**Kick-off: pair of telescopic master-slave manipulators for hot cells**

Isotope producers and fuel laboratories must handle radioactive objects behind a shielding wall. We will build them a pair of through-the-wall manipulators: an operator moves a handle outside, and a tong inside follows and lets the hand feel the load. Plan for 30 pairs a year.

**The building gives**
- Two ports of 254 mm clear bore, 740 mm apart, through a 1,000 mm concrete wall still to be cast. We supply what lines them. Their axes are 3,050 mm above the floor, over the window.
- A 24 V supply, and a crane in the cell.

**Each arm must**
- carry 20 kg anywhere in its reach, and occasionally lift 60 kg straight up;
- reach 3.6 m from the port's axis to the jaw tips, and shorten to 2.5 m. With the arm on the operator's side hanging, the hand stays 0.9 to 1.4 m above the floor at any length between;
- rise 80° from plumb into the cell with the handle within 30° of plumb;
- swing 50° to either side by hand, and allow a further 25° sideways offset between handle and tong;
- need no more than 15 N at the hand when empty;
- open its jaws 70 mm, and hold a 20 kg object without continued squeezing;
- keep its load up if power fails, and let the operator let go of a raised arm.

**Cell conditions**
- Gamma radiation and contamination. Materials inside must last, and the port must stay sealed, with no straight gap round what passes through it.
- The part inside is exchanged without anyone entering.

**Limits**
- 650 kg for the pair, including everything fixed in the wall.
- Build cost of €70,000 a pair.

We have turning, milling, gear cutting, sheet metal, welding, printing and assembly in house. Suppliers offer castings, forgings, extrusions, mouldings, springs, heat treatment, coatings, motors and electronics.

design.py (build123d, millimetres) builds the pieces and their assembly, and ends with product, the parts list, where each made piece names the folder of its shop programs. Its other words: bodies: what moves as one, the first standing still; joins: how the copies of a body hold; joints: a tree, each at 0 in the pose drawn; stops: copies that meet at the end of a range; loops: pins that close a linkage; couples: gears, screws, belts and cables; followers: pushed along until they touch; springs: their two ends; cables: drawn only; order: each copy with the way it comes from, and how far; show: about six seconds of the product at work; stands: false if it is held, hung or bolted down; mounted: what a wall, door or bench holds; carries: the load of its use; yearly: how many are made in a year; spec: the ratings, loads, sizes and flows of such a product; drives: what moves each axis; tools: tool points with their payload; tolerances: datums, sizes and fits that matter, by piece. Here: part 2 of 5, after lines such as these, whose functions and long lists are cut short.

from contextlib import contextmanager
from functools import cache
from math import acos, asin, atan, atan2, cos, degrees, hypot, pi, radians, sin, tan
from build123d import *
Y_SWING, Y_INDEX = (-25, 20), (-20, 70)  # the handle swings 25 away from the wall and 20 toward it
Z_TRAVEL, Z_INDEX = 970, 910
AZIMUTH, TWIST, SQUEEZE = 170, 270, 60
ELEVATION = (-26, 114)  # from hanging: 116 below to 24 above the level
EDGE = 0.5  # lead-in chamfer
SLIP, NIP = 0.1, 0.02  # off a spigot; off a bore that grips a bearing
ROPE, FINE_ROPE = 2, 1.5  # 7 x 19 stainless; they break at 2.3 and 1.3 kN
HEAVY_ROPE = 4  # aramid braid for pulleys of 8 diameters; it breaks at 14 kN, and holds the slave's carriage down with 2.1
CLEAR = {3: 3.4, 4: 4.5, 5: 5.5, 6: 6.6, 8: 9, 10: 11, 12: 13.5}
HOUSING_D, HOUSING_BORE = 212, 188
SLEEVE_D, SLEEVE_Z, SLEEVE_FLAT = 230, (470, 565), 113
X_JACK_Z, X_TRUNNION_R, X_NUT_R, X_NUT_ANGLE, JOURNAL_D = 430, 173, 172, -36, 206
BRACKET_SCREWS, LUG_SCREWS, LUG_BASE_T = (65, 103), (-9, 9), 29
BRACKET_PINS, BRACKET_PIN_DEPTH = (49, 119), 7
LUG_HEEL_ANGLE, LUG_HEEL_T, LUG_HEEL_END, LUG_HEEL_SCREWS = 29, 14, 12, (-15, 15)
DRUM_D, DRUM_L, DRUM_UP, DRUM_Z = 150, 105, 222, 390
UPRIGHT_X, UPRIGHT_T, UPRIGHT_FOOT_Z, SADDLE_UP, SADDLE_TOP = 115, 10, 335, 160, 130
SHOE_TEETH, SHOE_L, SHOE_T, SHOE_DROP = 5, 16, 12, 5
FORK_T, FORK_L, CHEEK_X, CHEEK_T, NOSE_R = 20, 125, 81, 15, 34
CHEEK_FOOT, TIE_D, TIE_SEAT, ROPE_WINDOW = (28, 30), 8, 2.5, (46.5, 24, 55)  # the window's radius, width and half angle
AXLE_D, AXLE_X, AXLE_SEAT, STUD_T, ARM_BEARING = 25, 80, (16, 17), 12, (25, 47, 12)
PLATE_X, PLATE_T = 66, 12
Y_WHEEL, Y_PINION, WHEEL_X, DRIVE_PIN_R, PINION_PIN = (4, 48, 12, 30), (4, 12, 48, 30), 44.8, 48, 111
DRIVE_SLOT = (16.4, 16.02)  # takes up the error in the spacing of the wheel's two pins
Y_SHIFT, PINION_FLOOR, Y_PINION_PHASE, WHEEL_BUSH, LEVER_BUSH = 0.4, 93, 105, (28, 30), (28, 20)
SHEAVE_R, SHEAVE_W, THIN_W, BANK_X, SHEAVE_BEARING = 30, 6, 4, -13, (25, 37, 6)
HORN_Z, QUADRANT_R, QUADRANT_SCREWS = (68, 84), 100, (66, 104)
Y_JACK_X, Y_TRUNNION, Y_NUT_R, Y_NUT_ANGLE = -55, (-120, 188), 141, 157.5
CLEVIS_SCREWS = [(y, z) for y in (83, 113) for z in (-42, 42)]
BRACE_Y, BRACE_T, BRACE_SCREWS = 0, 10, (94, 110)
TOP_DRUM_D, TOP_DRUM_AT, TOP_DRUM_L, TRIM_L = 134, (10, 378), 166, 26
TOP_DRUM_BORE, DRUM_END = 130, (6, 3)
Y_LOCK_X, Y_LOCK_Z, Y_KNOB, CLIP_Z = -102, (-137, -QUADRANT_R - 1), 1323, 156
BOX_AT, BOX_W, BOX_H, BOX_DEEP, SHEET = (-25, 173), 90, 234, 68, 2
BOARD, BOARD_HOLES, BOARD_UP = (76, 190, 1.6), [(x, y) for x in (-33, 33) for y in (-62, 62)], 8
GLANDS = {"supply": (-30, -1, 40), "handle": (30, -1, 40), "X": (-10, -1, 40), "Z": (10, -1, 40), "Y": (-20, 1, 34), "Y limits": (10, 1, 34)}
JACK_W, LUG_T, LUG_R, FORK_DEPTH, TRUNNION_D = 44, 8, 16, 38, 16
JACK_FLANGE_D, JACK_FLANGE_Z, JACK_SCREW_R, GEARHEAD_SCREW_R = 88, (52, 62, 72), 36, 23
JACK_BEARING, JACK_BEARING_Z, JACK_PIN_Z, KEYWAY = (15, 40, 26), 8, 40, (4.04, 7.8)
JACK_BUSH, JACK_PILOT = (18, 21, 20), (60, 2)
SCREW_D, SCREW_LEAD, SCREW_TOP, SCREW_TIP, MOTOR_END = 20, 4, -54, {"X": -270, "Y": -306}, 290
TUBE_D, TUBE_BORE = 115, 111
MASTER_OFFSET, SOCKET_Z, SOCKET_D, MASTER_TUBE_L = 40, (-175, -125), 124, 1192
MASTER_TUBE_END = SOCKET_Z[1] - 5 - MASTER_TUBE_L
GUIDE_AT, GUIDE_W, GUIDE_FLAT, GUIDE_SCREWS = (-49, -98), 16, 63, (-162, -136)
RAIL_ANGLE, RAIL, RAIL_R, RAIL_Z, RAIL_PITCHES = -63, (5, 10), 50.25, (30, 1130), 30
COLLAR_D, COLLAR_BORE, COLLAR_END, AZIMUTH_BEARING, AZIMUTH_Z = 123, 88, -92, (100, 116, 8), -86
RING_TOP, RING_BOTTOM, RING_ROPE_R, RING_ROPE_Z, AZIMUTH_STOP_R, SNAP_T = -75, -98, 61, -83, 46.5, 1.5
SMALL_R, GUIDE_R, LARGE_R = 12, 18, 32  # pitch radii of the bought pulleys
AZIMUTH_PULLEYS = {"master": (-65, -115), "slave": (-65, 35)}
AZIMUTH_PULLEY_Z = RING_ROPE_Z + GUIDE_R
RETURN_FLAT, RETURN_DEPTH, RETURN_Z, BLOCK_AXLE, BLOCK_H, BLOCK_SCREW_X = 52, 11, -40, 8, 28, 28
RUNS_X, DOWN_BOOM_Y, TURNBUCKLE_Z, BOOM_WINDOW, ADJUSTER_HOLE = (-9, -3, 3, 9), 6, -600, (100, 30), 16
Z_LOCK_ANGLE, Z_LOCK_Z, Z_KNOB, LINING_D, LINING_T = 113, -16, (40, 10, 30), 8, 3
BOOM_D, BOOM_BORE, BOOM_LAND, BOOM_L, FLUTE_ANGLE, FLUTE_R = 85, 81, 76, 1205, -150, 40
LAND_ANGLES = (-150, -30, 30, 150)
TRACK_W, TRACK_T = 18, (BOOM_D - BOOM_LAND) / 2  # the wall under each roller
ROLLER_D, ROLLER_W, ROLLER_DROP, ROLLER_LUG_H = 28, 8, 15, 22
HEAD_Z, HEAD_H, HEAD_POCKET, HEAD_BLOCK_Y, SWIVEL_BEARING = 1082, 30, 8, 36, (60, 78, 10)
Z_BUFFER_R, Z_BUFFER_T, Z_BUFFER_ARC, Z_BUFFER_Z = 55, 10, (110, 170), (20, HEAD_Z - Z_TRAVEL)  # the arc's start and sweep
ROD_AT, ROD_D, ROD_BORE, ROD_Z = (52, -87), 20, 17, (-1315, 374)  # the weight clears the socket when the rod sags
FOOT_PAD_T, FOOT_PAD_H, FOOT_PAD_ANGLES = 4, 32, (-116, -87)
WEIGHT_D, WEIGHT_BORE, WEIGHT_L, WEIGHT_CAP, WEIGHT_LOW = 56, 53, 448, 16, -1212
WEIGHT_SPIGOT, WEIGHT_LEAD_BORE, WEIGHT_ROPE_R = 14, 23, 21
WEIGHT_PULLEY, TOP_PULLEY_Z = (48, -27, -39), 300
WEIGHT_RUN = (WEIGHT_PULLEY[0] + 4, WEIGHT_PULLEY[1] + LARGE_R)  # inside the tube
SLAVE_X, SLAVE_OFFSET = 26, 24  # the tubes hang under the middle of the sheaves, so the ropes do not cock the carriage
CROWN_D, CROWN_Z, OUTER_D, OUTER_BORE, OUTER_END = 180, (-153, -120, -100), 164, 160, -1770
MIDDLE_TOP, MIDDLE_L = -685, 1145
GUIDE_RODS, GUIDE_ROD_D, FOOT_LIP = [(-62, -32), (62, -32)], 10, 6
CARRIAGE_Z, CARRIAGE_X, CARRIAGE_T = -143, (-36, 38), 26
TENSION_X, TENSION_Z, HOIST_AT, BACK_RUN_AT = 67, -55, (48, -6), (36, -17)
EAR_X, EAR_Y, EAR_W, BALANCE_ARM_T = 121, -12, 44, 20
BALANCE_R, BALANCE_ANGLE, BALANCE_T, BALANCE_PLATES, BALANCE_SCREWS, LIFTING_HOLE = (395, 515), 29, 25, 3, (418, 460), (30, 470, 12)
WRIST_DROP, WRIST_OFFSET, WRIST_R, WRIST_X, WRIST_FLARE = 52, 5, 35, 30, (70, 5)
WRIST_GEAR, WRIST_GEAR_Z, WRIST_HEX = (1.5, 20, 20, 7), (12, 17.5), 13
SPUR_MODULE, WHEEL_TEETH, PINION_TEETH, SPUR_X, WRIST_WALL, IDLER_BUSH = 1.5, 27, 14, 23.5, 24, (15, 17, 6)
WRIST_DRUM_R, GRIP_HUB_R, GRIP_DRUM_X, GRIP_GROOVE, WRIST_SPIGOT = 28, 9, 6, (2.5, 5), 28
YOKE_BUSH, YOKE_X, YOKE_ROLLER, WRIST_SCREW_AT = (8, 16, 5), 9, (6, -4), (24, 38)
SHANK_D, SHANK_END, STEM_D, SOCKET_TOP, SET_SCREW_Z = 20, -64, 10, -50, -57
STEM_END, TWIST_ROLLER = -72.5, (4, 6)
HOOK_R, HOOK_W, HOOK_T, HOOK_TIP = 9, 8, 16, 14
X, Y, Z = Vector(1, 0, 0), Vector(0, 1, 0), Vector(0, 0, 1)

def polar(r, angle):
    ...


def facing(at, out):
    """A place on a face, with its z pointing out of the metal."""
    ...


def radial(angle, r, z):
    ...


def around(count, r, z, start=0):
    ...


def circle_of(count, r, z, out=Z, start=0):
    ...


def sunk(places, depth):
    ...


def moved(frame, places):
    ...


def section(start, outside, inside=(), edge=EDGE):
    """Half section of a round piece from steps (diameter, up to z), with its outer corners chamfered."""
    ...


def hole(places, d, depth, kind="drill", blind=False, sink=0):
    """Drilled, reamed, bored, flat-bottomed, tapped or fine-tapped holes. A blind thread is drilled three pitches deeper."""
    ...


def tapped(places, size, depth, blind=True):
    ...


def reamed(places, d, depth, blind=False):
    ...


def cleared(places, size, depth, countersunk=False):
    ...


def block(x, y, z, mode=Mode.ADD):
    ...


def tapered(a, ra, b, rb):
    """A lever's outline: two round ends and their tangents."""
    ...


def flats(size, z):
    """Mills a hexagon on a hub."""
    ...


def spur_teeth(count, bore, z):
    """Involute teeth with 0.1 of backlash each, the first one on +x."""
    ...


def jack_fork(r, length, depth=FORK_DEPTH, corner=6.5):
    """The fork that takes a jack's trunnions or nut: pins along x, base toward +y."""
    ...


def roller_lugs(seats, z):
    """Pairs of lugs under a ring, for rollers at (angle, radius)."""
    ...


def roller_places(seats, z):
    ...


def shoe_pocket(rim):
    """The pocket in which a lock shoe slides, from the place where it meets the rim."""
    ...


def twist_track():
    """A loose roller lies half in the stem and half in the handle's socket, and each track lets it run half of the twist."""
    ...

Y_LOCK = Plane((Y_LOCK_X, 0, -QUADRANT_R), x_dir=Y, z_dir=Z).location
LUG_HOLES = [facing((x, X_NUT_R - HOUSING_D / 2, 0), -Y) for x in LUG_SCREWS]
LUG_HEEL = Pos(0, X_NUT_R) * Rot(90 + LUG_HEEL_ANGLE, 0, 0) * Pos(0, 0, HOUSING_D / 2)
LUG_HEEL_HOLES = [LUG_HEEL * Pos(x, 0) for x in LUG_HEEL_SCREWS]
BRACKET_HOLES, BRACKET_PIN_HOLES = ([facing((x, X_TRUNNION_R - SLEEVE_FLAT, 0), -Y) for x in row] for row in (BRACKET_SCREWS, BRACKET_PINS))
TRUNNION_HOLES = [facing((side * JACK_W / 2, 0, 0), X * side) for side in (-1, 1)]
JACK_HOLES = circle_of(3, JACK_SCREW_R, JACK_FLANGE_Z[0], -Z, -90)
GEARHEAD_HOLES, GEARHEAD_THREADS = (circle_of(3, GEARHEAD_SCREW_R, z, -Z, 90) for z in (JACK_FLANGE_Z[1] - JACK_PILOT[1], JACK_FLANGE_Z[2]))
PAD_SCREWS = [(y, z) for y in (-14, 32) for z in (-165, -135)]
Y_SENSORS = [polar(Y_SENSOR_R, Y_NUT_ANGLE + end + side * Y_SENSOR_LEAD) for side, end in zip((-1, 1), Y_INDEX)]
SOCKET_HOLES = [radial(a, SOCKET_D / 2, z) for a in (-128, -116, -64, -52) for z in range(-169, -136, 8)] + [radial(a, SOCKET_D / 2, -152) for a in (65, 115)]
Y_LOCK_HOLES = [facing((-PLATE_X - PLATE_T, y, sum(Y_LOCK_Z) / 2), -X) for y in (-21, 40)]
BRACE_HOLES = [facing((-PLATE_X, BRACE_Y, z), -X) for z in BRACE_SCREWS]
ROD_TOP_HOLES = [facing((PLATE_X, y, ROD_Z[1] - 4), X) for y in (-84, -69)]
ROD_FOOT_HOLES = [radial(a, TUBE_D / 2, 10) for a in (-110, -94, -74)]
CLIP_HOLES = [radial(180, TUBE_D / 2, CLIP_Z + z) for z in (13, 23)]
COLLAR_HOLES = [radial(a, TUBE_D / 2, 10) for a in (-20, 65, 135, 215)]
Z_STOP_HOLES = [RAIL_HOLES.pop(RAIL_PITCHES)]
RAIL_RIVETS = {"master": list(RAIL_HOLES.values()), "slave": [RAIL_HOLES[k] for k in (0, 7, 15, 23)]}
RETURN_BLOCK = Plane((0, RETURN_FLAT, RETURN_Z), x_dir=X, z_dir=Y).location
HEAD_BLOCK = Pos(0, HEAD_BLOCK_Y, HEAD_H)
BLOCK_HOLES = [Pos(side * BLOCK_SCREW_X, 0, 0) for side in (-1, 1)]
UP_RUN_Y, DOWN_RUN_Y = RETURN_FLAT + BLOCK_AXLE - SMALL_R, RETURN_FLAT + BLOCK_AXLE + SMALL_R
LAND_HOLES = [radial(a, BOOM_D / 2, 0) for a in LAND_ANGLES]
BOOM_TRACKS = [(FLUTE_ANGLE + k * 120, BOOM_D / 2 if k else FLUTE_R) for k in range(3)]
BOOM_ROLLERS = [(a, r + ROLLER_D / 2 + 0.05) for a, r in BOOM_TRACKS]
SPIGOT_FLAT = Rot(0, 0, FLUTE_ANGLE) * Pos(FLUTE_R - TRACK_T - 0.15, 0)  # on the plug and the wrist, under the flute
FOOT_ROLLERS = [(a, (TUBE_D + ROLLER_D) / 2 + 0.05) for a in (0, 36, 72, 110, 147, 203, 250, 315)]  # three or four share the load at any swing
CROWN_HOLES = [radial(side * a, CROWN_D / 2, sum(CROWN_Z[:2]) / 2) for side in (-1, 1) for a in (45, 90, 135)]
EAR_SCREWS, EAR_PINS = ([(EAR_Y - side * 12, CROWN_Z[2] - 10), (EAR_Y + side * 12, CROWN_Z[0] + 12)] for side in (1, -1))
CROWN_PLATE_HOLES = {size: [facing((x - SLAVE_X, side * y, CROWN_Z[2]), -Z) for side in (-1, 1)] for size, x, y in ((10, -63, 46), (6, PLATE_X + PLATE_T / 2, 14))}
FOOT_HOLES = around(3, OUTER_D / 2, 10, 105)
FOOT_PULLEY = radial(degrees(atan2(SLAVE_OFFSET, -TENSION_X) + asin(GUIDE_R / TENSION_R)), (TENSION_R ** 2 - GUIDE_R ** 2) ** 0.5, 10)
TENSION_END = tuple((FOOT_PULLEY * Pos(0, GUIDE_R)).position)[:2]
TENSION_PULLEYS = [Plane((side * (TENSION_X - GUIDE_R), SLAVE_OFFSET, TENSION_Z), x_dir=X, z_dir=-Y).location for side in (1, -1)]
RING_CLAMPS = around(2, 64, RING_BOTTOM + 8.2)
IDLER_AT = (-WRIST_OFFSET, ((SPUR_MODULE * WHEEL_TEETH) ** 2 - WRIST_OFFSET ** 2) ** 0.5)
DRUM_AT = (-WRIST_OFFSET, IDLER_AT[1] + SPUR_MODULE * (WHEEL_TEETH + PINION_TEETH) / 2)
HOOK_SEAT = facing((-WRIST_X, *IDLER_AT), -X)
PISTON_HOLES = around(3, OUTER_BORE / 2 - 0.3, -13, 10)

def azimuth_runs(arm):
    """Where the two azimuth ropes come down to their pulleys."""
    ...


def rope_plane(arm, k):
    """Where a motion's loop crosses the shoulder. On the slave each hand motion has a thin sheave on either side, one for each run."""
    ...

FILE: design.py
def make_shoulder_axle():
    with BuildPart() as p:
        revolve(section(-AXLE_X, [(AXLE_D, AXLE_X)]), Axis.Z)
        reamed([facing((0, 0, side * AXLE_X), Z * side) for side in (-1, 1)], *AXLE_SEAT, blind=True)
        cleared([facing((0, 0, side * (AXLE_X - AXLE_SEAT[1])), Z * side) for side in (-1, 1)], TIE_D, AXLE_X - AXLE_SEAT[1] + 1)
    return p.part


def make_sheave():
    """Its groove takes both runs of one rope loop, side by side."""
    with BuildPart() as p:
        revolve(section(-2.85, [(2 * SHEAVE_R + 4, -2.05), (2 * SHEAVE_R - ROPE, 2.05), (2 * SHEAVE_R + 4, 2.85)], [(SHEAVE_BEARING[1] - NIP, 2.85)], 0.3), Axis.Z)
    return p.part


def spacer(length, d=31, bore=AXLE_D + 0.2):
    with BuildPart() as p:
        revolve(section(0, [(d, length)], [(bore, length)], 0.3), Axis.Z)
    return p.part


SHEAVES = {"master": 5, "slave": 6}
BANK_END = {arm: max(rope_plane(arm, k) for k in range(count)) + SHEAVE_W / 2 for arm, count in SHEAVES.items()}


def make_master_spacer():
    return spacer(AXLE_X - ARM_BEARING[2] - BANK_END["master"])


def make_slave_spacer():
    return spacer(AXLE_X - ARM_BEARING[2] - BANK_END["slave"])


def make_carriage_spacer():
    return spacer(SHEAVE_W)


# ---------------------------------------------------------------- weights and jacks


def drum(d, length):
    with BuildPart() as p:
        revolve(section(0, [(d, length)], edge=0), Axis.Z)
        fillet(p.edges().filter_by(GeomType.CIRCLE), 4)
        cleared([Pos(0, 0, length), Rot(180, 0, 0)], 12, length / 2 + 1)
    return p.part


def make_side_drum():  # the top drum and the slave's weights take most of the X moment, and two of these the last 2 kg m
    return drum(DRUM_D, DRUM_L)


def make_top_drum():
    """A steel shell round a lead core."""
    with BuildPart() as p:
        revolve(section(DRUM_END[0], [(TOP_DRUM_D, TOP_DRUM_L - DRUM_END[0])], [(TOP_DRUM_BORE, TOP_DRUM_L - DRUM_END[0])], 0), Axis.Z)
    return p.part


def make_drum_end():
    with BuildPart() as p:
        revolve(section(0, [(TOP_DRUM_D, DRUM_END[0]), (TOP_DRUM_BORE - 0.3, sum(DRUM_END))], [(CLEAR[12], sum(DRUM_END))], 0), Axis.Z)
        fillet(p.edges().filter_by(GeomType.CIRCLE).group_by(Axis.Z)[0].sort_by(SortBy.RADIUS)[-1], 4)
    return p.part


def make_trim_drum():
    return drum(TOP_DRUM_D, TRIM_L)


def make_drum_upright():
    """Lies with x up and y outward from the wall."""
    with BuildPart() as p:
        with BuildSketch():
            add(tapered((0, UPRIGHT_FOOT_Z), 16, (SADDLE_UP, DRUM_Z), 20))
            add(tapered((SADDLE_UP, DRUM_Z), 20, (DRUM_UP, DRUM_Z), 22))
        extrude(amount=UPRIGHT_T / 2, both=True)
        cleared([Pos(0, UPRIGHT_FOOT_Z, UPRIGHT_T / 2)], 10, UPRIGHT_T)
        reamed([Pos(SADDLE_UP, DRUM_Z, UPRIGHT_T / 2)], 10, UPRIGHT_T)
        tapped([Pos(DRUM_UP, DRUM_Z, UPRIGHT_T / 2)], 12, UPRIGHT_T, blind=False)
    return p.part


def make_upright_spacer():
    return spacer(UPRIGHT_X - HOUSING_D / 2, 24, CLEAR[10])


def make_drum_saddle():
    with BuildPart() as p:
        with BuildSketch():
            with BuildLine():
                ThreePointArc((-UPRIGHT_X, SADDLE_UP - 22), (0, 98), (UPRIGHT_X, SADDLE_UP - 22))
                Line((UPRIGHT_X, SADDLE_UP - 22), (UPRIGHT_X, SADDLE_UP + 22))
                ThreePointArc((UPRIGHT_X, SADDLE_UP + 22), (68, 148), (14, SADDLE_TOP))
                Line((14, SADDLE_TOP), (-14, SADDLE_TOP))
                ThreePointArc((-14, SADDLE_TOP), (-68, 148), (-UPRIGHT_X, SADDLE_UP + 22))
                Line((-UPRIGHT_X, SADDLE_UP + 22), (-UPRIGHT_X, SADDLE_UP - 22))
            make_face()
            Circle(HOUSING_D / 2, mode=Mode.SUBTRACT)
        extrude(amount=10, both=True)
        cleared([facing((0, SADDLE_TOP, 0), Y)], 10, 26)
        reamed([facing((side * UPRIGHT_X, SADDLE_UP, 0), X * side) for side in (-1, 1)], 10, 15, blind=True)
    return p.part


def make_x_nut_lug():
    """A saddle on the housing. Its heel takes the jack's tilting moment, and a dowel the thrust."""
    length = X_NUT_R - HOUSING_D / 2
    heel = [tuple((LUG_HEEL * Pos(0, along, up)).position)[1:] for along, up in ((54, LUG_HEEL_T), (-LUG_HEEL_END, LUG_HEEL_T), (-LUG_HEEL_END, -LUG_HEEL_T))]
    with BuildPart() as p:
        add(jack_fork(LUG_R, length - 1, length - LUG_BASE_T))
        with BuildSketch(Plane.YZ):
            Polygon((length + 5, LUG_R), (FORK_DEPTH + 2, LUG_R), *heel, align=None)
            with Locations((X_NUT_R, 0)):
                Circle(HOUSING_D / 2, mode=Mode.SUBTRACT)
        extrude(amount=JACK_W / 2 + LUG_T - 0.1, both=True)
        fillet(p.edges().filter_by(Axis.X).sort_by_distance((0, FORK_DEPTH + 6, -LUG_R))[0], 8.5)
        reamed(sunk(TRUNNION_HOLES[:1], 0.1 - LUG_T), TRUNNION_D, JACK_W + 2 * LUG_T)
        cleared(sunk(LUG_HOLES, -LUG_BASE_T), 8, LUG_BASE_T + 1)
        cleared(sunk(LUG_HEEL_HOLES, -LUG_HEEL_T), 8, LUG_HEEL_T + 1)
        reamed(sunk([LUG_HEEL], -LUG_HEEL_T), 10, LUG_HEEL_T + 1)
    return p.part


def make_x_bracket():
    """The jack stands off the end of its foot: two dowels keep it from turning on the sleeve."""
    length = X_TRUNNION_R - SLEEVE_FLAT
    with BuildPart() as p:
        add(jack_fork(LUG_R, length))
        block((0, BRACKET_PINS[1] + 12), (length - 18, length), (-LUG_R, LUG_R))
        fillet(p.edges().filter_by(Axis.Z).sort_by_distance((JACK_W / 2 + LUG_T, length - 18, 0))[0], 6.5)
        reamed(sunk(TRUNNION_HOLES[:1], 0.1 - LUG_T), TRUNNION_D, JACK_W + 2 * LUG_T)
        cleared(sunk(BRACKET_HOLES, -18), 12, 18)
        reamed([place * Rot(180, 0, 0) for place in BRACKET_PIN_HOLES], 12, 18)
    return p.part


def make_y_clevis():
    face, (y, z) = -PLATE_X - Y_JACK_X, CLEVIS_SCREWS[-1]
    with BuildPart() as p:
        add(jack_fork(LUG_R, FORK_DEPTH + 16, corner=0))
        with BuildSketch(Plane.YZ.offset(face)) as web:
            half = [(FORK_DEPTH + 2, LUG_R), (FORK_DEPTH + 22, LUG_R), (y - 38, z + 14), (y + 14, z + 14)]
            Polygon(*[(u, -v) for u, v in half], *half[::-1], align=None)
            fillet([v for v in web.vertices() if v.X > FORK_DEPTH + 3], 8.5)
        extrude(amount=18)
        reamed(sunk(TRUNNION_HOLES[:1], 0.1 - LUG_T), TRUNNION_D, JACK_W + 2 * LUG_T)
        tapped([facing((face, *at), -X) for at in CLEVIS_SCREWS], 10, 18, blind=False)
    return p.part


def make_y_lever():
    """Carries the jack's nut at its origin and turns on the shoulder axle; a pin takes its torque to the Y wheel."""
    with BuildPart() as p:
        add(jack_fork(14, 43.5, 30))
        with BuildSketch(Plane.XY.offset(-9)):
            RectangleRounded(SCREW_D + 4, 2 * FORK_DEPTH, 6.5)  # room for the screw at the end of the index
        extrude(amount=-5, mode=Mode.SUBTRACT)
        with BuildSketch(Plane.YZ):
            add(tapered((FORK_DEPTH + 14, 0), 13, (Y_NUT_R, 0), 26))
            with Locations((FORK_DEPTH + 20, 0)):
                Rectangle(30, 28)
        extrude(amount=10, both=True)
        hole([facing((10, Y_NUT_R, 0), X)], LEVER_BUSH[0] - NIP, 20 + EDGE, "bore", sink=LEVER_BUSH[0] + 1)
        reamed(sunk(TRUNNION_HOLES[:1], 0.1 - LUG_T), TRUNNION_D, JACK_W + 2 * LUG_T)
        reamed([facing((10, Y_NUT_R - DRIVE_PIN_R, 0), X)], 16.05, 20)
    return p.part


def make_jack_housing():
    under, top, _ = JACK_FLANGE_Z
    with BuildPart() as p:
        revolve(section(-22, [(40, -12), (54, under), (JACK_FLANGE_D, top)],
                        [(JACK_BUSH[1], JACK_BEARING_Z - 1), (24, JACK_BEARING_Z), (JACK_BEARING[1], top - JACK_PILOT[1] - 0.2), (JACK_PILOT[0], top)], 0.8), Axis.Z)
        with Locations(*sunk(TRUNNION_HOLES, -5)):
            Box(44, 44, 10, mode=Mode.SUBTRACT)
        tapped(TRUNNION_HOLES, 10, 13, blind=False)
        cleared(JACK_HOLES, 6, top - under)
    return p.part


def make_motor_flange():
    """Adapts the gearhead, and its spigot holds the thrust bearing down."""
    _, under, top = JACK_FLANGE_Z
    with BuildPart() as p:
        revolve(section(JACK_BEARING_Z + JACK_BEARING[2], [(35, under - JACK_PILOT[1]), (JACK_PILOT[0] - SLIP, under), (JACK_FLANGE_D, top)], [(29, top - 4), (32, top)], 0.8), Axis.Z)
        tapped(sunk(JACK_HOLES, 10), 6, top - under, blind=False)
        cleared(GEARHEAD_HOLES, 4, top - under + JACK_PILOT[1], countersunk=True)
    return p.part


def make_jack_coupling():
    start = JACK_BEARING_Z + JACK_BEARING[2]
    with BuildPart() as p:
        revolve(section(start, [(20, start + 2), (24, 66)], [(15.03, 46.5), (12.03, 66)], 0.3), Axis.Z)
        block((0, KEYWAY[1]), (-KEYWAY[0] / 2, KEYWAY[0] / 2), (start, 66), Mode.SUBTRACT)  # for a DIN 6885 key 4 x 4
        hole([radial(90, 12, JACK_PIN_Z)], 6, 24, "ream")
    return p.part


# ---------------------------------------------------------------- master arm


def plate_bearing_seat(side, inner=PLATE_X):
    """The seat of a side plate's roller bearing, with a lip on the inside."""
    outer, lip = PLATE_X + PLATE_T, AXLE_X - ARM_BEARING[2]
    hole([facing((side * outer, 0, 0), X * side)], ARM_BEARING[1] - NIP, outer - lip, "bore", sink=ARM_BEARING[1] + 1)
    hole([facing((side * lip, 0, 0), X * side)], 41, lip - inner + EDGE, "flat")


def make_left_mast():
    """Its two horns meet the fork plate at the ends of the Y swing."""
    outer = -PLATE_X - PLATE_T
    upper, lower = ([Vector(FORK_L, side * z).rotate(Axis.Z, -end) for z in HORN_Z[::side]] for side, end in zip((1, -1), Y_SWING))
    with BuildPart() as p:
        with BuildSketch(Plane.YZ.offset(outer)) as outline:
            Polygon((-65, SOCKET_Z[0]), (5, SOCKET_Z[0]), *lower, (44, -30), (44, 30), *upper, (16, 180), (34, 402), (-14, 402), (-55, 240), (-55, 135), (-42, 70), (-42, -75), (-65, SOCKET_Z[1]), align=None)
            fillet(outline.vertices(), 4)
        extrude(amount=PLATE_T)
        plate_bearing_seat(-1)
        cleared([facing((outer, y - MASTER_OFFSET, z), -X) for y, z in PAD_SCREWS], 8, PLATE_T, countersunk=True)
        cleared([facing((outer, Y_TRUNNION[0] + y, Y_TRUNNION[1] + z), -X) for y, z in CLEVIS_SCREWS], 10, PLATE_T)
        cleared([facing((outer, *TOP_DRUM_AT), -X)], 12, PLATE_T)
        hole([facing((outer, *at), -X) for at in Y_SENSORS], 8, PLATE_T, "fine")
        tapped(Y_LOCK_HOLES, 10, PLATE_T, blind=False)
        cleared(sunk(BRACE_HOLES, -PLATE_T), 5, PLATE_T)
    return p.part


def make_brace():  # on the left unit only
    with BuildPart() as p:
        with BuildSketch(Plane.XZ.offset(-BRACE_Y)) as outline:
            Polygon((-PLATE_X, 86), (-56, 86), (14, 147), (18, 194), (5, 194), (-2, 160), (-50, 118), (-PLATE_X, 118), align=None)
            fillet(outline.vertices(), 4.5)
        extrude(amount=BRACE_T / 2, both=True)
        tapped(BRACE_HOLES, 5, 10)
    return p.part


BOX = Plane((PLATE_X + PLATE_T, *BOX_AT), x_dir=Y, z_dir=X).location
TOP_PULLEY = facing((PLATE_X, WEIGHT_PULLEY[1] - MASTER_OFFSET, TOP_PULLEY_Z), -X)


def make_right_mast():
    outer = PLATE_X + PLATE_T
    with BuildPart() as p:
        with BuildSketch(Plane.YZ.offset(PLATE_X)) as outline:
            Polygon((-65, SOCKET_Z[0]), (5, SOCKET_Z[0]), (40, -30), (40, 24), (16, 70), (16, 250), (-34, 300), (-60, 345), (-60, 382), (-92, 382), (-80, 280), (-65, 60), align=None)
            fillet(outline.vertices(), 10)
        extrude(amount=PLATE_T)
        plate_bearing_seat(1)
        cleared([facing((outer, y - MASTER_OFFSET, z), X) for y, z in PAD_SCREWS], 8, PLATE_T, countersunk=True)
        cleared(sunk(ROD_TOP_HOLES, -PLATE_T), 5, PLATE_T, countersunk=True)
        tapped([BOX * Pos(*at) for at in BOARD_HOLES], 3, PLATE_T, blind=False)
        tapped([TOP_PULLEY], 5, PLATE_T, blind=False)
    return p.part


def make_socket():
    low, top = SOCKET_Z
    with BuildPart() as p:
        with BuildSketch(Plane.XY.offset(low)) as outline:
            Circle(SOCKET_D / 2)
            with Locations((0, 10)):
                Rectangle(2 * PLATE_X, 70)
            Polygon((-GUIDE_W / 2, -GUIDE_FLAT), (GUIDE_W / 2, -GUIDE_FLAT), (24, -55), (-24, -55), align=None)
            fillet([v for v in outline.vertices() if abs(hypot(v.X, v.Y) - SOCKET_D / 2) < 0.01], 7)
        extrude(amount=top - low)
        revolve(section(low, [(TUBE_D + 0.2, top - 5), (TUBE_BORE, top)], edge=0), Axis.Z, mode=Mode.SUBTRACT)
        tapped([facing((side * PLATE_X, y, z), X * side) for side in (-1, 1) for y, z in PAD_SCREWS], 8, 22, blind=False)
        hole(SOCKET_HOLES, 4, 6)
        tapped([facing((0, -GUIDE_FLAT, z), -Y) for z in GUIDE_SCREWS], 4, 6, blind=False)
    return p.part


def make_guide_block():
    y, z = GUIDE_AT
    with BuildPart() as p:
        with BuildSketch(Plane.YZ) as outline:
            Polygon((-GUIDE_FLAT - 7, SOCKET_Z[0] + 3), (-GUIDE_FLAT, SOCKET_Z[0] + 3), (-GUIDE_FLAT, z - 18), (y + 14, z - 18), (y + 14, z + 21), (-GUIDE_FLAT - 7, z + 21), align=None)
            fillet([v for v in outline.vertices() if abs(v.Y - z + 18) < 0.01], 5.5)
            fillet(outline.vertices().group_by(Axis.Y)[-1], 17)
        extrude(amount=GUIDE_W / 2, both=True)
        cleared([facing((0, -GUIDE_FLAT - 7, at), -Y) for at in GUIDE_SCREWS], 4, 7)
        tapped([facing((GUIDE_W / 2, y, z), X)], 5, GUIDE_W, blind=False)
    return p.part


def make_y_lock_block():
    face, (low, top) = -PLATE_X - PLATE_T, Y_LOCK_Z
    with BuildPart() as p:
        block((face - 38, face), (-33, 52), Y_LOCK_Z)
        hole(sunk(Y_LOCK_HOLES, -38), 18, 10, "flat")
        cleared(sunk(Y_LOCK_HOLES, -28), 10, 28)
        shoe_pocket(Y_LOCK)
        tapped([facing((Y_LOCK_X, 0, low), -Z)], 10, -low - QUADRANT_R - SHOE_L - SHOE_DROP, blind=False)
    return p.part


CLIP_W, CLIP_H, CLIP_NECK = 16, 29, 16


def make_rod_clip():
    face = -TUBE_D / 2
    with BuildPart() as p:
        with BuildSketch(Plane.XZ) as side:
            Polygon((face - CLIP_NECK, 0), (face, 0), (face, CLIP_H), (face - SHEET, CLIP_H), (face - SHEET, SHEET), (face - CLIP_NECK, SHEET), align=None)
            fillet(side.vertices().sort_by_distance((face, 0))[0], 2 * SHEET)
            fillet(side.vertices().sort_by_distance((face - SHEET, SHEET))[0], SHEET)
        extrude(amount=CLIP_W / 2, both=True)
        with BuildSketch():
            add(tapered((face - CLIP_NECK, 0), CLIP_W / 2, (Y_LOCK_X, MASTER_OFFSET), 10))
            with Locations((Y_LOCK_X, MASTER_OFFSET)):
                Circle(5.4, mode=Mode.SUBTRACT)
        extrude(amount=SHEET)
        cleared(moved(Pos(0, 0, -CLIP_Z), sunk(CLIP_HOLES, -SHEET)), 3, SHEET)
    return p.part


def make_weight_rod():
    with BuildPart() as p:
        revolve(section(ROD_Z[0], [(ROD_D, ROD_Z[1])], [(ROD_BORE, ROD_Z[1])], 0), Axis.Z)
    return p.part


def make_rod_foot():
    seat, pad_r, (first, last) = ROD_Z[0] - MASTER_TUBE_END, (TUBE_D + FOOT_PAD_T) / 2, FOOT_PAD_ANGLES
    with BuildPart() as p:
        with BuildSketch(Plane.XY.offset(1)) as outline:
            SlotArc(Edge.make_circle(TUBE_D / 2 + 4, start_angle=-79, end_angle=-54), 8)
            add(tapered(polar(TUBE_D / 2 + 5, -60), 4, ROD_AT, 14))
            fillet([v for v in outline.vertices() if abs(hypot(v.X, v.Y) - TUBE_D / 2 - 8) < 0.01 and 20 < v.X < 32], 4)
            add(tapered(polar(TUBE_D / 2 + 4, -54), 4, ROD_AT, 14))
            SlotArc(Edge.make_circle(pad_r, start_angle=first, end_angle=-75), FOOT_PAD_T)
            Polygon(polar(pad_r, -88), polar(TUBE_D / 2 + FOOT_PAD_T - SLIP, -89), polar(TUBE_D / 2 + 7.6, -80.4), polar(pad_r, -79), align=None)
        extrude(amount=18)
        with BuildSketch(Plane.XY.offset(1)):
            SlotArc(Edge.make_circle(pad_r, start_angle=first, end_angle=last), FOOT_PAD_T)
        extrude(amount=FOOT_PAD_H, dir=Z)
        with BuildSketch(Plane.XY.offset(seat)):
            with Locations(ROD_AT):
                Circle(ROD_D / 2 + 0.1)
        extrude(amount=20, mode=Mode.SUBTRACT)
        cleared(sunk(ROD_FOOT_HOLES[:2], -FOOT_PAD_T), 5, FOOT_PAD_T + 1)
        cleared(sunk(ROD_FOOT_HOLES[2:], -8), 5, 9, countersunk=True)
    return p.part


def make_rod_top():
    at = (ROD_AT[0], ROD_AT[1] - MASTER_OFFSET)
    with BuildPart() as p:
        with BuildSketch(Plane.XY.offset(ROD_Z[1] - 14)):
            add(tapered(at, PLATE_X - ROD_AT[0], (PLATE_X - 5, -64), 5))
        extrude(amount=20)
        with BuildSketch(Plane.XY.offset(ROD_Z[1])):
            with Locations(at):
                Circle(ROD_D / 2 + 0.1)
        extrude(amount=-14, mode=Mode.SUBTRACT)
        tapped(ROD_TOP_HOLES, 5, 18, blind=False)
    return p.part


def make_buffer():
    with BuildPart() as p:
        revolve(section(0, [(32, 6)], [(ROD_D + 0.4, 6)], 0), Axis.Z)
    return p.part


def make_z_weight():
    """A steel shell round a lead core: together as heavy as both booms with their wrists, handle and tong."""
    with BuildPart() as p:
        revolve(section(0, [(WEIGHT_D, WEIGHT_L)], [(WEIGHT_BORE, WEIGHT_L)], 0), Axis.Z)
    return p.part


def make_weight_cap():
    with BuildPart() as p:
        revolve(section(-WEIGHT_SPIGOT, [(WEIGHT_BORE - 0.2, 0), (WEIGHT_D, WEIGHT_CAP)], [(ROD_D + 0.3, WEIGHT_CAP)], 0.8), Axis.Z)
        hole(circle_of(4, WEIGHT_ROPE_R, WEIGHT_CAP), 3, 10, blind=True)  # the rope enters one of these,
        hole(around(4, WEIGHT_D / 2, WEIGHT_CAP / 2), 7, 10, blind=True)  # and its swaged ball lies in the cross hole
    return p.part


def make_cord_weight():
    with BuildPart() as p:
        revolve(section(-70, [(42, 0)], edge=3), Axis.Z)
        hole([Pos()], 3, 12, blind=True)
    return p.part


def gland_place(name):
    x, side, z = GLANDS[name]
    return facing((x, side * BOX_H / 2, z), Y * side)


LID_HOLES = [facing((side * BOX_W / 2, side * (BOX_H / 2 - 22), BOX_DEEP - 13), X * side) for side in (-1, 1)]
LID_SIZE, LID_LIP = (BOX_W - 2 * SHEET - 0.2, BOX_H - 2 * SHEET - 0.6), 20

def channel(width, deep):
    """The section of a sheet with two edges folded up."""
    with BuildSketch() as folded:
        for inset, mode in ((0, Mode.ADD), (SHEET, Mode.SUBTRACT)):
            with Locations((0, deep)):
                RectangleRounded(width - 2 * inset, 2 * (deep - inset), 2 * SHEET - inset, mode=mode)
        Rectangle(width, deep, align=(Align.CENTER, Align.MIN), mode=Mode.INTERSECT)
    return folded.sketch


def make_box():
    with BuildPart() as p:
        extrude(Plane.XZ * channel(BOX_W, BOX_DEEP), BOX_H / 2 - 2 * SHEET, both=True)
        extrude(Plane.YZ * channel(BOX_H, BOX_DEEP), BOX_W / 2 - 2 * SHEET, both=True)
        cleared([Pos(*at, SHEET) for at in BOARD_HOLES], 3, SHEET)
        cleared(LID_HOLES, 4, SHEET)
        hole([gland_place(name) for name in GLANDS], 12, SHEET)
    return p.part


LID = Pos(0, 0, BOX_DEEP) * Rot(180, 0, 0)


def make_lid():
    with BuildPart() as p:
        extrude(Plane.XZ * channel(LID_SIZE[0], LID_LIP), LID_SIZE[1] / 2, both=True)
        hole(moved(LID.inverse(), sunk(LID_HOLES, SHEET + 0.1)), 5.4, SHEET)  # for M4 self-clinching nuts
    return p.part


def make_relay_board():
    with BuildPart() as p:
        with BuildSketch():
            Rectangle(*BOARD[:2])
            with Locations(*BOARD_HOLES):
                Circle(1.6, mode=Mode.SUBTRACT)
        extrude(amount=BOARD[2])
    return p.part


# ---------------------------------------------------------------- telescopes


def arm_tube(arm, length):
    with BuildPart() as p:
        revolve(section(0, [(TUBE_D, length)], [(TUBE_BORE, length)], 0), Axis.Z)
        hole(RAIL_RIVETS[arm], 3.2, 3)
        cleared(Z_STOP_HOLES + COLLAR_HOLES, 5, 3)
        hole([radial(degrees(atan2(UP_RUN_Y, RUNS_X[3])), TUBE_D / 2, HEAD_Z - Z_TRAVEL + HEAD_H + 3)], ADJUSTER_HOLE, 3)  # to the Z adjuster, with the boom fully out
        if arm == "master":
            cleared(ROD_FOOT_HOLES, 5, 3)
            hole(moved(Pos(0, 0, -MASTER_TUBE_END), sunk(SOCKET_HOLES, (SOCKET_D - TUBE_D) / 2)), 4.1, 3)  # the socket's rivets bear here in shear
            hole(CLIP_HOLES, 3, 3)
        else:
            hole(moved(Pos(0, 0, length), sunk(PISTON_HOLES, 22)), 8.1, 3)
    return p.part


def make_master_tube():
    return arm_tube("master", MASTER_TUBE_L)


def make_middle_tube():
    return arm_tube("slave", MIDDLE_L)


def make_rail():  # keeps the boom's head from turning
    into = TUBE_D / 2 - RAIL_R - RAIL[0]
    with BuildPart() as p:
        block((RAIL_R, RAIL_R + RAIL[0]), (-RAIL[1] / 2, RAIL[1] / 2), RAIL_Z)
        hole(moved(Rot(0, 0, -RAIL_ANGLE), sunk(RAIL_RIVETS["master"], into)), 3, RAIL[0])
        tapped(moved(Rot(0, 0, -RAIL_ANGLE), sunk(Z_STOP_HOLES, into)), 5, RAIL[0], blind=False)
    return p.part


def azimuth_stop(arm):
    return facing((0, AZIMUTH_STOP_R * (1 if arm == "master" else -1), COLLAR_END), -Z)


def collar(arm):
    seat, _, width = AZIMUTH_BEARING
    with BuildPart() as p:
        revolve(section(COLLAR_END, [(seat, AZIMUTH_Z - SNAP_T), (seat - 2, AZIMUTH_Z), (seat, AZIMUTH_Z + width), (104, RING_TOP + 1), (COLLAR_D, 0), (TUBE_BORE - 0.2, 20)], [(COLLAR_BORE, 20)]), Axis.Z)
        block((-40, 40), (RETURN_FLAT, COLLAR_D), (RETURN_Z - 8.05, RETURN_Z + 8.05), Mode.SUBTRACT)  # its flank takes the ropes' pull
        with BuildSketch(Plane(RETURN_BLOCK)):
            RectangleRounded(28, 38, 4.5)
        extrude(amount=RETURN_DEPTH, both=True, mode=Mode.SUBTRACT)
        if arm == "master":
            with BuildSketch(Plane(facing(WEIGHT_PULLEY, X))):
                Circle(LARGE_R + 4)
            extrude(amount=20, mode=Mode.SUBTRACT)
            tapped([facing(WEIGHT_PULLEY, X)], 5, 16, blind=False)
            hole([Pos(*WEIGHT_RUN, 20)], 4.5, 50)
            tapped(sunk(ROD_FOOT_HOLES, 2), 5, 12, blind=False)
        hole([Pos(x, UP_RUN_Y, 20) for x in RUNS_X], 4, 42)
        tapped(sunk(COLLAR_HOLES, 2), 5, 12, blind=False)
        tapped(moved(RETURN_BLOCK, BLOCK_HOLES), 4, 9)
        tapped([radial(a, COLLAR_D / 2, AZIMUTH_PULLEY_Z) for a in AZIMUTH_PULLEYS[arm]], 5, 10)
        if arm == "master":
            tapped(around(2, COLLAR_D / 2, Z_LOCK_Z, Z_LOCK_ANGLE), 10, 18, blind=False)
        reamed([azimuth_stop(arm)], 3, 7.5, blind=True)
    return p.part


def make_master_collar():
    return collar("master")


def make_slave_collar():
    return collar("slave")


def make_azimuth_ring():
    """Turned by the two azimuth ropes; its rollers guide the boom, and the one in the flute turns it."""
    floor, reach, seat, top = COLLAR_END - 0.5, AZIMUTH - 0.6, AZIMUTH_BEARING[1], AZIMUTH_Z + AZIMUTH_BEARING[2]
    with BuildPart() as p:
        revolve(section(RING_BOTTOM, [(128, AZIMUTH_Z - 1), (124, RING_ROPE_Z - 2), (2 * RING_ROPE_R - ROPE, RING_ROPE_Z + 2), (124, RING_TOP)],
                        [(BOOM_D + 0.8, floor), (112, AZIMUTH_Z), (seat, top), (seat + 2, top + SNAP_T), (seat, RING_TOP)], 0), Axis.Z)
        extrude(roller_lugs(BOOM_ROLLERS, RING_BOTTOM), -ROLLER_LUG_H)
        with BuildSketch(Plane.XY.offset(floor)):
            SlotArc(Edge.make_circle(AZIMUTH_STOP_R, start_angle=90 - reach, end_angle=90 + reach), 4)
        extrude(amount=-3, mode=Mode.SUBTRACT)
        reamed(sunk(roller_places(BOOM_ROLLERS, RING_BOTTOM), -10), 6, 20)
        tapped(RING_CLAMPS, 5, 8.2, blind=False)
    return p.part


def make_z_buffer():  # bonded on the collar, clear of the ropes and the rail: the boom's head lands on it when a load runs down
    (start, sweep), (low, top) = Z_BUFFER_ARC, Z_BUFFER_Z
    with BuildPart() as p:
        revolve(Rot(0, 0, start) * section(low, [(2 * Z_BUFFER_R, top)], [(2 * (Z_BUFFER_R - Z_BUFFER_T), top)], 0), Axis.Z, sweep)
    return p.part


def make_boom():
    """An extrusion with one flute outside and five lands inside, which centre the plug and the wrist. The three wide ones back the rollers."""
    with BuildPart() as p:
        with BuildSketch():
            Circle(BOOM_D / 2)
            Circle(BOOM_BORE / 2, mode=Mode.SUBTRACT)
            with Locations(*[Rot(0, 0, a) * Pos(BOOM_LAND / 2 + 1.5, 0) for a in LAND_ANGLES]):
                Rectangle(3, 13)
            for angle, r in BOOM_TRACKS:
                with Locations(Rot(0, 0, angle) * Pos(r - TRACK_T, 0)):
                    Rectangle(BOOM_BORE / 2 + EDGE - r + TRACK_T, TRACK_W, align=(Align.MIN, Align.CENTER))
            with Locations(Rot(0, 0, FLUTE_ANGLE) * Pos(FLUTE_R + 2, 0)):
                Rectangle(4, ROLLER_W + 0.2, mode=Mode.SUBTRACT)
        extrude(amount=BOOM_L)
        with BuildSketch(Plane.XZ):  # with the boom out, the turnbuckles of the wrist and grip loops are set through this window
            with Locations((0, BOOM_L + TURNBUCKLE_Z)):
                SlotOverall(*BOOM_WINDOW, rotation=90)
        extrude(amount=BOOM_D, mode=Mode.SUBTRACT)
        cleared(boom_screws(10) + boom_screws(BOOM_L - 10), 4, 5, countersunk=True)
    return p.part


def boom_screws(z):
    """The land under the flute takes none."""
    return moved(Pos(0, 0, z), LAND_HOLES[1:])


def make_boom_plug():
    clip = 9 + SWIVEL_BEARING[2]
    with BuildPart() as p:
        revolve(section(-20, [(BOOM_LAND - SLIP, 0), (BOOM_D, 3), (65, 9), (SWIVEL_BEARING[0], clip), (57, clip + 2.15), (SWIVEL_BEARING[0], clip + 5)], [(54, clip + 5)]), Axis.Z)
        with Locations(SPIGOT_FLAT):
            Box(TRACK_T, BOOM_LAND, 20, align=(Align.MIN, Align.CENTER, Align.MAX), mode=Mode.SUBTRACT)
        tapped(sunk(boom_screws(-10), 4.5), 4, 12, blind=False)
    return p.part


def make_boom_head():
    seat, clip = SWIVEL_BEARING[1] - 2 * NIP, 5 + SWIVEL_BEARING[2]
    with BuildPart() as p:
        revolve(section(0, [(TUBE_BORE - 0.5, HEAD_H)], [(73, 5), (seat, clip), (81, clip + 2.65), (seat, HEAD_H)], 0.6), Axis.Z)  # a ring in the DIN 472 groove takes the ropes' pull
        with Locations(Rot(0, 0, RAIL_ANGLE) * Pos(RAIL_R + 4.5, 0, HEAD_H / 2)):
            Box(10, RAIL[1] + 0.3, HEAD_H, mode=Mode.SUBTRACT)
        with BuildSketch(Plane(HEAD_BLOCK)):
            RectangleRounded(28, 31, 3.5)
        extrude(amount=-HEAD_POCKET, mode=Mode.SUBTRACT)
        hole([Pos(x, UP_RUN_Y, HEAD_H - HEAD_POCKET) for x in RUNS_X[:3]], 4, HEAD_H - HEAD_POCKET)
        tapped([Pos(RUNS_X[3], UP_RUN_Y, HEAD_H - HEAD_POCKET)], 5, HEAD_H - HEAD_POCKET, blind=False)
        tapped(moved(HEAD_BLOCK, BLOCK_HOLES), 4, 14)
        hole([Pos(*WEIGHT_RUN, HEAD_H)], 2.5, HEAD_H)  # the Z weight's rope is held here between two crimped stops
    return p.part


def make_pulley_block():  # its two screws also shut the axle in
    with BuildPart() as p:
        with BuildSketch():
            RectangleRounded(2 * BLOCK_SCREW_X + 10, 16, 3)
        extrude(amount=BLOCK_H)
        block((-12.2, 12.2), (-8, 8), (0, BLOCK_AXLE + SMALL_R + 3), Mode.SUBTRACT)
        hole([facing((BLOCK_SCREW_X + 5, 0, BLOCK_AXLE), X)], 6.05, 2 * BLOCK_SCREW_X + 3, blind=True)
        hole([Pos(RUNS_X[3], 0, BLOCK_H)], 2.5, 6)  # the Z rope ends in a ball under this hole
        cleared(sunk(BLOCK_HOLES, -BLOCK_H), 4, BLOCK_H)
    return p.part


# ---------------------------------------------------------------- slave arm


def ear_holes(spots, sides=(-1, 1)):
    return [facing((side * EAR_X, *at), X * side) for side in sides for at in spots]


def make_balance_arm():  # passes beside the fork and the housing when the arm is raised level
    with BuildPart() as p:
        with BuildSketch():
            add(tapered((EAR_Y, CROWN_Z[0] + 20), 32, (-SLAVE_OFFSET, BALANCE_SCREWS[1]), 18))
        extrude(amount=BALANCE_ARM_T / 2, both=True)
        cleared([Pos(*at, BALANCE_ARM_T / 2) for at in EAR_SCREWS], 10, BALANCE_ARM_T)
        reamed([Pos(*at, BALANCE_ARM_T / 2) for at in EAR_PINS], 8, BALANCE_ARM_T)
        tapped([Pos(-SLAVE_OFFSET, r, BALANCE_ARM_T / 2) for r in BALANCE_SCREWS], 12, BALANCE_ARM_T, blind=False)
    return p.part


def make_balance_weight():  # six of them balance the slave in X and Y at any index; the cell's crane lifts it by their large holes
    (inner, outer), (d, r, angle) = BALANCE_R, LIFTING_HOLE
    with BuildPart() as p:
        with BuildSketch() as outline:
            Polygon((0, 0), polar(2 * outer, 90 - BALANCE_ANGLE), polar(2 * outer, 90 + BALANCE_ANGLE), align=None)
            Circle(outer, mode=Mode.INTERSECT)
            Circle(inner, mode=Mode.SUBTRACT)
            fillet(outline.vertices(), 12)
            with Locations(polar(r, 90 - angle), polar(r, 90 + angle)):
                Circle(d / 2, mode=Mode.SUBTRACT)
        extrude(amount=BALANCE_T)
        cleared([Pos(0, at, BALANCE_T) for at in BALANCE_SCREWS], 12, BALANCE_T, countersunk=True)
    return p.part


def make_slave_crown():  # the outer tube is bonded into its socket, and its ears carry the balance arms
    low, under, top = CROWN_Z
    with BuildPart() as p:
        with BuildSketch(Plane.XY.offset(low)) as skirt:
            Circle(CROWN_D / 2)
            with Locations((-SLAVE_X, EAR_Y + SLAVE_OFFSET)):
                Rectangle(2 * EAR_X, EAR_W)
            fillet([v for v in skirt.vertices() if abs(hypot(v.X, v.Y) - CROWN_D / 2) < 0.01 and (v.X < 0 or v.Y > 0)], 10.5)
            Polygon((0, 0), polar(CROWN_D / 2, -26), (EAR_X - SLAVE_X, EAR_Y + SLAVE_OFFSET - EAR_W / 2), align=None)
        extrude(amount=top - low)
        revolve(section(low, [(OUTER_D + 0.2, under)], edge=0), Axis.Z, mode=Mode.SUBTRACT)
        with BuildSketch(Plane.XY.offset(under)) as plate:
            Circle(CROWN_D / 2)
            RectangleRounded(PLATE_X + PLATE_T + SLAVE_X, 120, 8, align=(Align.MAX, Align.CENTER))
            fillet([v for v in plate.vertices() if v.X < 0 and abs(hypot(v.X, v.Y) - CROWN_D / 2) < 0.01], 10.5)
            with Locations((0, EAR_Y + SLAVE_OFFSET)):
                Rectangle(EAR_X + SLAVE_X, EAR_W, align=(Align.MAX, Align.CENTER))
            fillet([v for v in plate.vertices() if abs(v.X + PLATE_X + PLATE_T + SLAVE_X) < 0.01 and abs(v.Y) < EAR_W], 10.5)
        extrude(amount=top - under)
        with BuildSketch(Plane.XY.offset(under)):
            with Locations((-1, SLAVE_OFFSET)):
                RectangleRounded(82, 74, 5.5)
            with Locations((18, -13)):
                Circle(8)  # for the front azimuth rope
        extrude(amount=top - under, mode=Mode.SUBTRACT)
        tapped(moved(Pos(-SLAVE_X, SLAVE_OFFSET), ear_holes(EAR_SCREWS[:1])), 10, 17)
        tapped(moved(Pos(-SLAVE_X, SLAVE_OFFSET), ear_holes(EAR_SCREWS[1:], [-1])), 10, 17)
        tapped(moved(Pos(-SLAVE_X, SLAVE_OFFSET), ear_holes(EAR_SCREWS[1:], [1])), 10, 19, blind=False)
        reamed(moved(Pos(-SLAVE_X, SLAVE_OFFSET), ear_holes(EAR_PINS)), 8, 9, blind=True)
        hole([facing((*at, under), -Z) for at in GUIDE_RODS], GUIDE_ROD_D + SLIP, 10, "flat")
        hole([Pos(*BACK_RUN_AT, top)], 3, top - under)
        for size, places in CROWN_PLATE_HOLES.items():
            cleared(sunk(places, under - top), size, top - under)
        tapped(CROWN_HOLES, 8, 9, blind=False)
    return p.part


def slave_plate(side, inner, r, size):
    with BuildPart() as p:
        with BuildSketch(Plane.YZ.offset(side * inner)):
            add(tapered((0, 0), r[0], (-SLAVE_OFFSET, CROWN_Z[2]), r[1]))
            with Locations((0, CROWN_Z[2])):
                Rectangle(200, 70, align=(Align.CENTER, Align.MAX), mode=Mode.SUBTRACT)
        extrude(amount=side * (PLATE_X + PLATE_T - inner))
        plate_bearing_seat(side, inner)
        tapped(moved(Pos(SLAVE_X, -SLAVE_OFFSET), CROWN_PLATE_HOLES[size]), size, 18)
        if side < 0:
            reamed([facing((-inner, 0, -DRIVE_PIN_R), X)], 16, PLATE_X + PLATE_T - inner)
            with BuildSketch(Plane.YZ.offset(-inner)):
                with Locations((0, DRIVE_PIN_R)):
                    SlotOverall(*DRIVE_SLOT, rotation=90)
            extrude(amount=inner - PLATE_X - PLATE_T, mode=Mode.SUBTRACT)
    return p.part


def make_slave_drive_plate():
    return slave_plate(-1, WHEEL_X, (63, 58), 10)


def make_slave_side_plate():
    return slave_plate(1, PLATE_X, (36, 36), 6)


def make_outer_tube():  # the loose film boot over it is a consumable and is left off
    with BuildPart() as p:
        revolve(section(OUTER_END, [(OUTER_D, CROWN_Z[1])], [(OUTER_BORE, CROWN_Z[1])], 0), Axis.Z)
        hole(sunk(CROWN_HOLES, (CROWN_D - OUTER_D) / 2), 8.1, 3)
        cleared(moved(Pos(0, 0, OUTER_END), FOOT_HOLES), 5, 3)
    return p.part


def rope_ways(z):
    return [Pos(*at, z) for at in [*((x, DOWN_RUN_Y) for x in RUNS_X), *azimuth_runs("slave")]]


def make_foot_ring():  # level, fully out and loaded, the middle tube puts 1.5 kN on a roller at most
    with BuildPart() as p:
        revolve(section(-FOOT_LIP, [(OUTER_D + 2, 0), (OUTER_BORE - 0.2, 20)], [(TUBE_D + 1, 20)], 0), Axis.Z)
        extrude(roller_lugs(FOOT_ROLLERS, -FOOT_LIP), -ROLLER_LUG_H)
        x, y, _ = FOOT_PULLEY.position
        with BuildSketch(Plane.XY.offset(-FOOT_LIP)):
            with Locations((x, y)):
                SlotOverall(46, 8.4, rotation=degrees(atan2(y, x)) + 90)
            with Locations(polar(TUBE_D / 2 - 3, RAIL_ANGLE)):
                Circle(7.5)  # lets the rail's rivets and stop screws by
        extrude(amount=26, mode=Mode.SUBTRACT)
        reamed(sunk(roller_places(FOOT_ROLLERS, -6), -10), 6, 20)
        reamed(sunk([FOOT_PULLEY], -11), 8, 23)
        hole([Pos(*at, 20) for at in GUIDE_RODS], GUIDE_ROD_D + SLIP, 10, blind=True)
        hole(rope_ways(20), 4, 26)
        tapped([Pos(TENSION_X, SLAVE_OFFSET, 20)], 8, 26, blind=False)
        tapped(sunk(FOOT_HOLES, 2), 5, 12)
    return p.part


def make_guide_rod():
    with BuildPart() as p:
        revolve(section(OUTER_END + 10, [(GUIDE_ROD_D, CROWN_Z[1] + 10)], edge=0), Axis.Z)
    return p.part


def make_piston():  # the middle tube's upper guide; the hoist rope ends in its lip
    with BuildPart() as p:
        revolve(section(-24, [(OUTER_BORE - 0.6, 10)], [(TUBE_D + 0.2, 0), (84, 10)]), Axis.Z)
        hole([Pos(*at, 10) for at in GUIDE_RODS], GUIDE_ROD_D + 0.3, 34)
        hole(rope_ways(10), 4, 34)
        hole([Pos(*TENSION_END, 10)] + [Pos(side * TENSION_X, SLAVE_OFFSET, 10) for side in (-1, 1)], HEAVY_ROPE + 2, 34)
        hole([Pos(*HOIST_AT, 10)], 2.5, 10)
        tapped(PISTON_HOLES, 8, 23, blind=False)
    return p.part


CARRIAGE_WAYS = [(rope_plane("slave", k) - (SHEAVE_W + THIN_W) / 2 - SLAVE_X, SLAVE_OFFSET - SHEAVE_R) for k in range(len(RUNS_X))]


def make_carriage():  # rises half as far as the middle tube sinks, and so pays out the ropes
    left, right = CARRIAGE_X
    with BuildPart() as p:
        with BuildSketch(Plane.XY.offset(TENSION_Z - CARRIAGE_T / 2)):
            with Locations((0, -2)):
                RectangleRounded(140, 76, 7.5)
            with Locations((0, -36)):
                RectangleRounded(108, 50, 7, mode=Mode.SUBTRACT)
            with Locations((34, -23)):
                RectangleRounded(40, 70, 7, mode=Mode.SUBTRACT)
        extrude(amount=CARRIAGE_T)
        for x in (left - 12, right):
            block((x, x + 12), (SLAVE_OFFSET - 12, SLAVE_OFFSET + 12), (TENSION_Z, 10))
        with BuildSketch(Plane.XY.offset(TENSION_Z + GUIDE_R + 4)):
            with Locations(*[(side * TENSION_X, SLAVE_OFFSET) for side in (-1, 1)]):
                SlotOverall(4 * GUIDE_R + 10, 8.4)
        extrude(amount=-40, mode=Mode.SUBTRACT)
        hole([Pos(*at, TENSION_Z + CARRIAGE_T / 2) for at in GUIDE_RODS], GUIDE_ROD_D + 0.2, CARRIAGE_T)
        cleared([facing((left - 12, SLAVE_OFFSET, 0), -X), facing((right + 12, SLAVE_OFFSET, 0), X)], 6, 12, countersunk=True)
        reamed(sunk([place * Rot(180, 0, 0) for place in TENSION_PULLEYS], -12), 8, 54)
        hole([Pos(*at, TENSION_Z + CARRIAGE_T / 2) for at in CARRIAGE_WAYS], 4.5, CARRIAGE_T, sink=6)
    return p.part


def make_carriage_axle():
    left, right = CARRIAGE_X
    with BuildPart() as p:
        revolve(section(left, [(AXLE_D, right)]), Axis.Z)
        tapped([facing((0, 0, left), -Z), Pos(0, 0, right)], 6, 16)
    return p.part


# ---------------------------------------------------------------- wrist, handle, tong


def wrist_shell(side):
    """One half of the wrist. The ends of the slot stop elevation."""
    room, pocket, low, high = SPUR_MODULE * (WHEEL_TEETH + 2) / 2 + 0.75, WRIST_GEAR_Z[1] + 0.3, *ELEVATION
    lean = degrees(atan(WRIST_OFFSET / WRIST_DROP))
    with BuildPart() as p:
        with BuildSketch(Plane.YZ):
            with Locations(Rot(0, 0, lean)):
                add(tapered((0, 0), WRIST_R, (0, WRIST_FLARE[0]), WRIST_R + WRIST_FLARE[1]))
                Rectangle(100, 300, align=(Align.MIN, Align.CENTER), mode=Mode.SUBTRACT)
        revolve(axis=Axis((0, 0, 0), (0, -WRIST_OFFSET, WRIST_DROP)))
        block(sorted((0, side * WRIST_X)), (-60, 60), (-60, WRIST_DROP), Mode.INTERSECT)
        with BuildSketch(Plane.XY.offset(WRIST_DROP)):
            with Locations((0, -WRIST_OFFSET)):
                Circle(BOOM_LAND / 2 - 0.15)
            with Locations(Pos(0, -WRIST_OFFSET) * SPIGOT_FLAT):
                Rectangle(TRACK_T, BOOM_LAND, align=(Align.MIN, Align.CENTER), mode=Mode.SUBTRACT)
            with Locations((-side * 50, 0)):
                Rectangle(100, 100, mode=Mode.SUBTRACT)
        extrude(amount=WRIST_SPIGOT)
        with BuildSketch(Plane.YZ):
            add(tapered((0, 0), room, IDLER_AT, room))
            add(tapered(IDLER_AT, room, (IDLER_AT[0], 100), room))
            with Locations(IDLER_AT):
                Circle(IDLER_BUSH[0] / 2, mode=Mode.SUBTRACT)
        extrude(amount=side * WRIST_WALL, mode=Mode.SUBTRACT)
        with BuildSketch(Plane.YZ):
            add(tapered(DRUM_AT, WRIST_DRUM_R + 2.3, (DRUM_AT[0], 100), WRIST_DRUM_R + 2.3))
            with Locations(IDLER_AT):
                Circle(IDLER_BUSH[1])
        extrude(amount=side * pocket, mode=Mode.SUBTRACT)
        with BuildSketch(Plane.YZ):
            a, b = Vector(polar(SHANK_D / 2, low - 180)), Vector(polar(SHANK_D / 2, high))
            Polygon(a, a + Vector(polar(60, low - 90)), Vector(70, -70), b + Vector(polar(60, high - 90)), b, align=None)
        extrude(amount=side * (SHANK_D / 2 + 0.5), mode=Mode.SUBTRACT)
        hole([facing((side * WRIST_WALL, 0, 0), X * -side)], YOKE_BUSH[1] - NIP, YOKE_BUSH[2] - 0.4, "bore")
        hole([facing((side * WRIST_X, 0, 0), X * side)], 12, 3)
        hole([facing((side * WRIST_WALL, *DRUM_AT), X * -side)], 8.05, 6.2, "flat")
        tapped([s for s in moved(Pos(0, -WRIST_OFFSET), sunk(boom_screws(WRIST_DROP + 10), 4.5)) if s.position.X * side > 0], 4, 6.5)
        if side < 0:
            hole([facing((-WRIST_X, *WRIST_SCREW_AT), -X)], 8, 12, "flat")
            cleared([facing((12 - WRIST_X, *WRIST_SCREW_AT), -X)], 4, WRIST_X - 12)
            tapped([HOOK_SEAT], 6, 14)
        else:
            tapped([facing((0, *WRIST_SCREW_AT), -X)], 4, 14)
    return p.part


def make_left_wrist_shell():
    return wrist_shell(-1)


def make_right_wrist_shell():
    return wrist_shell(1)


def make_load_hook():  # for 60 kg, on the slave's wrist
    middle, r = -WRIST_X - HOOK_W - HOOK_R, HOOK_R + HOOK_W / 2
    with BuildPart() as p:
        with BuildSketch(Plane.XZ.offset(WRIST_OFFSET)):
            with Locations((middle, 0)):
                Circle(HOOK_R + HOOK_W)
                Circle(HOOK_R, mode=Mode.SUBTRACT)
                Rectangle(4 * r, 2 * r, align=(Align.CENTER, Align.MIN), mode=Mode.SUBTRACT)
            for side, height in ((1, WRIST_DROP - 2), (-1, HOOK_TIP)):
                with Locations((middle + side * r, height / 2)):
                    Rectangle(HOOK_W, height)
            with Locations((middle - r, HOOK_TIP)):
                Circle(HOOK_W / 2)
        extrude(amount=HOOK_T / 2, both=True)
        cleared(sunk([HOOK_SEAT], -HOOK_W), 6, HOOK_W, countersunk=True)
    return p.part


def make_yoke():
    """The shank turns on its hollow stem. The grip cord enters over a roller, placed so that elevation changes its way by under 1 mm."""
    with BuildPart() as p:
        revolve(section(STEM_END, [(STEM_D - 0.02, SHANK_END - 1.2), (9, SHANK_END - 0.1), (STEM_D - 0.02, 0.1 - WRIST_GEAR_Z[0]), (14, -8.5), (24, 7)], edge=0.3), Axis.Z)
        fillet(p.edges().filter_by(GeomType.CIRCLE).sort_by_distance((STEM_D / 2, 0, 0.1 - WRIST_GEAR_Z[0]))[0], EDGE)
        extrude(Pos(0, 0, STEM_END) * twist_track(), TWIST_ROLLER[1], dir=Z, mode=Mode.SUBTRACT)
        for side in (-1, 1):
            block(sorted((side * YOKE_X, side * 13)), (-12, 12), (-8.5, 7), Mode.SUBTRACT)
        block((-2.1, 2.1), (-12, 12), (-9.3, 7), Mode.SUBTRACT)
        hole([Pos(0, 0, 7), facing((0, 0, STEM_END), -Z)], 4, 40, sink=4.8)
        hole([facing((YOKE_X, 0, 0), X)], YOKE_BUSH[0], 2 * YOKE_X, "ream")
        hole([facing((YOKE_X, *YOKE_ROLLER), X)], 3, 2 * YOKE_X, "ream")
    return p.part


def make_yoke_roller():
    return spacer(4, 2 * YOKE_ROLLER[0] - ROPE, 3.1)


def make_yoke_pin():
    with BuildPart() as p:
        revolve(section(2.3, [(YOKE_BUSH[0] + 0.03, YOKE_X), (11, WRIST_GEAR_Z[0] - 0.1), (YOKE_BUSH[0], SPUR_X + YOKE_BUSH[2])], edge=0.3), Axis.Z)
    return p.part


def wrist_spur(count, start, end):
    with BuildPart() as p:
        revolve(section(start, [(14.8, WRIST_GEAR_Z[1])], [(8.05, WRIST_GEAR_Z[1])], 0), Axis.Z)
        flats(WRIST_HEX, (start, WRIST_GEAR_Z[1]))
        spur_teeth(count, 8.05, (WRIST_GEAR_Z[1], end))
    return p.part


def make_side_wheel():  # carries a side gear of the differential
    return wrist_spur(WHEEL_TEETH, WRIST_GEAR_Z[0], SPUR_X)
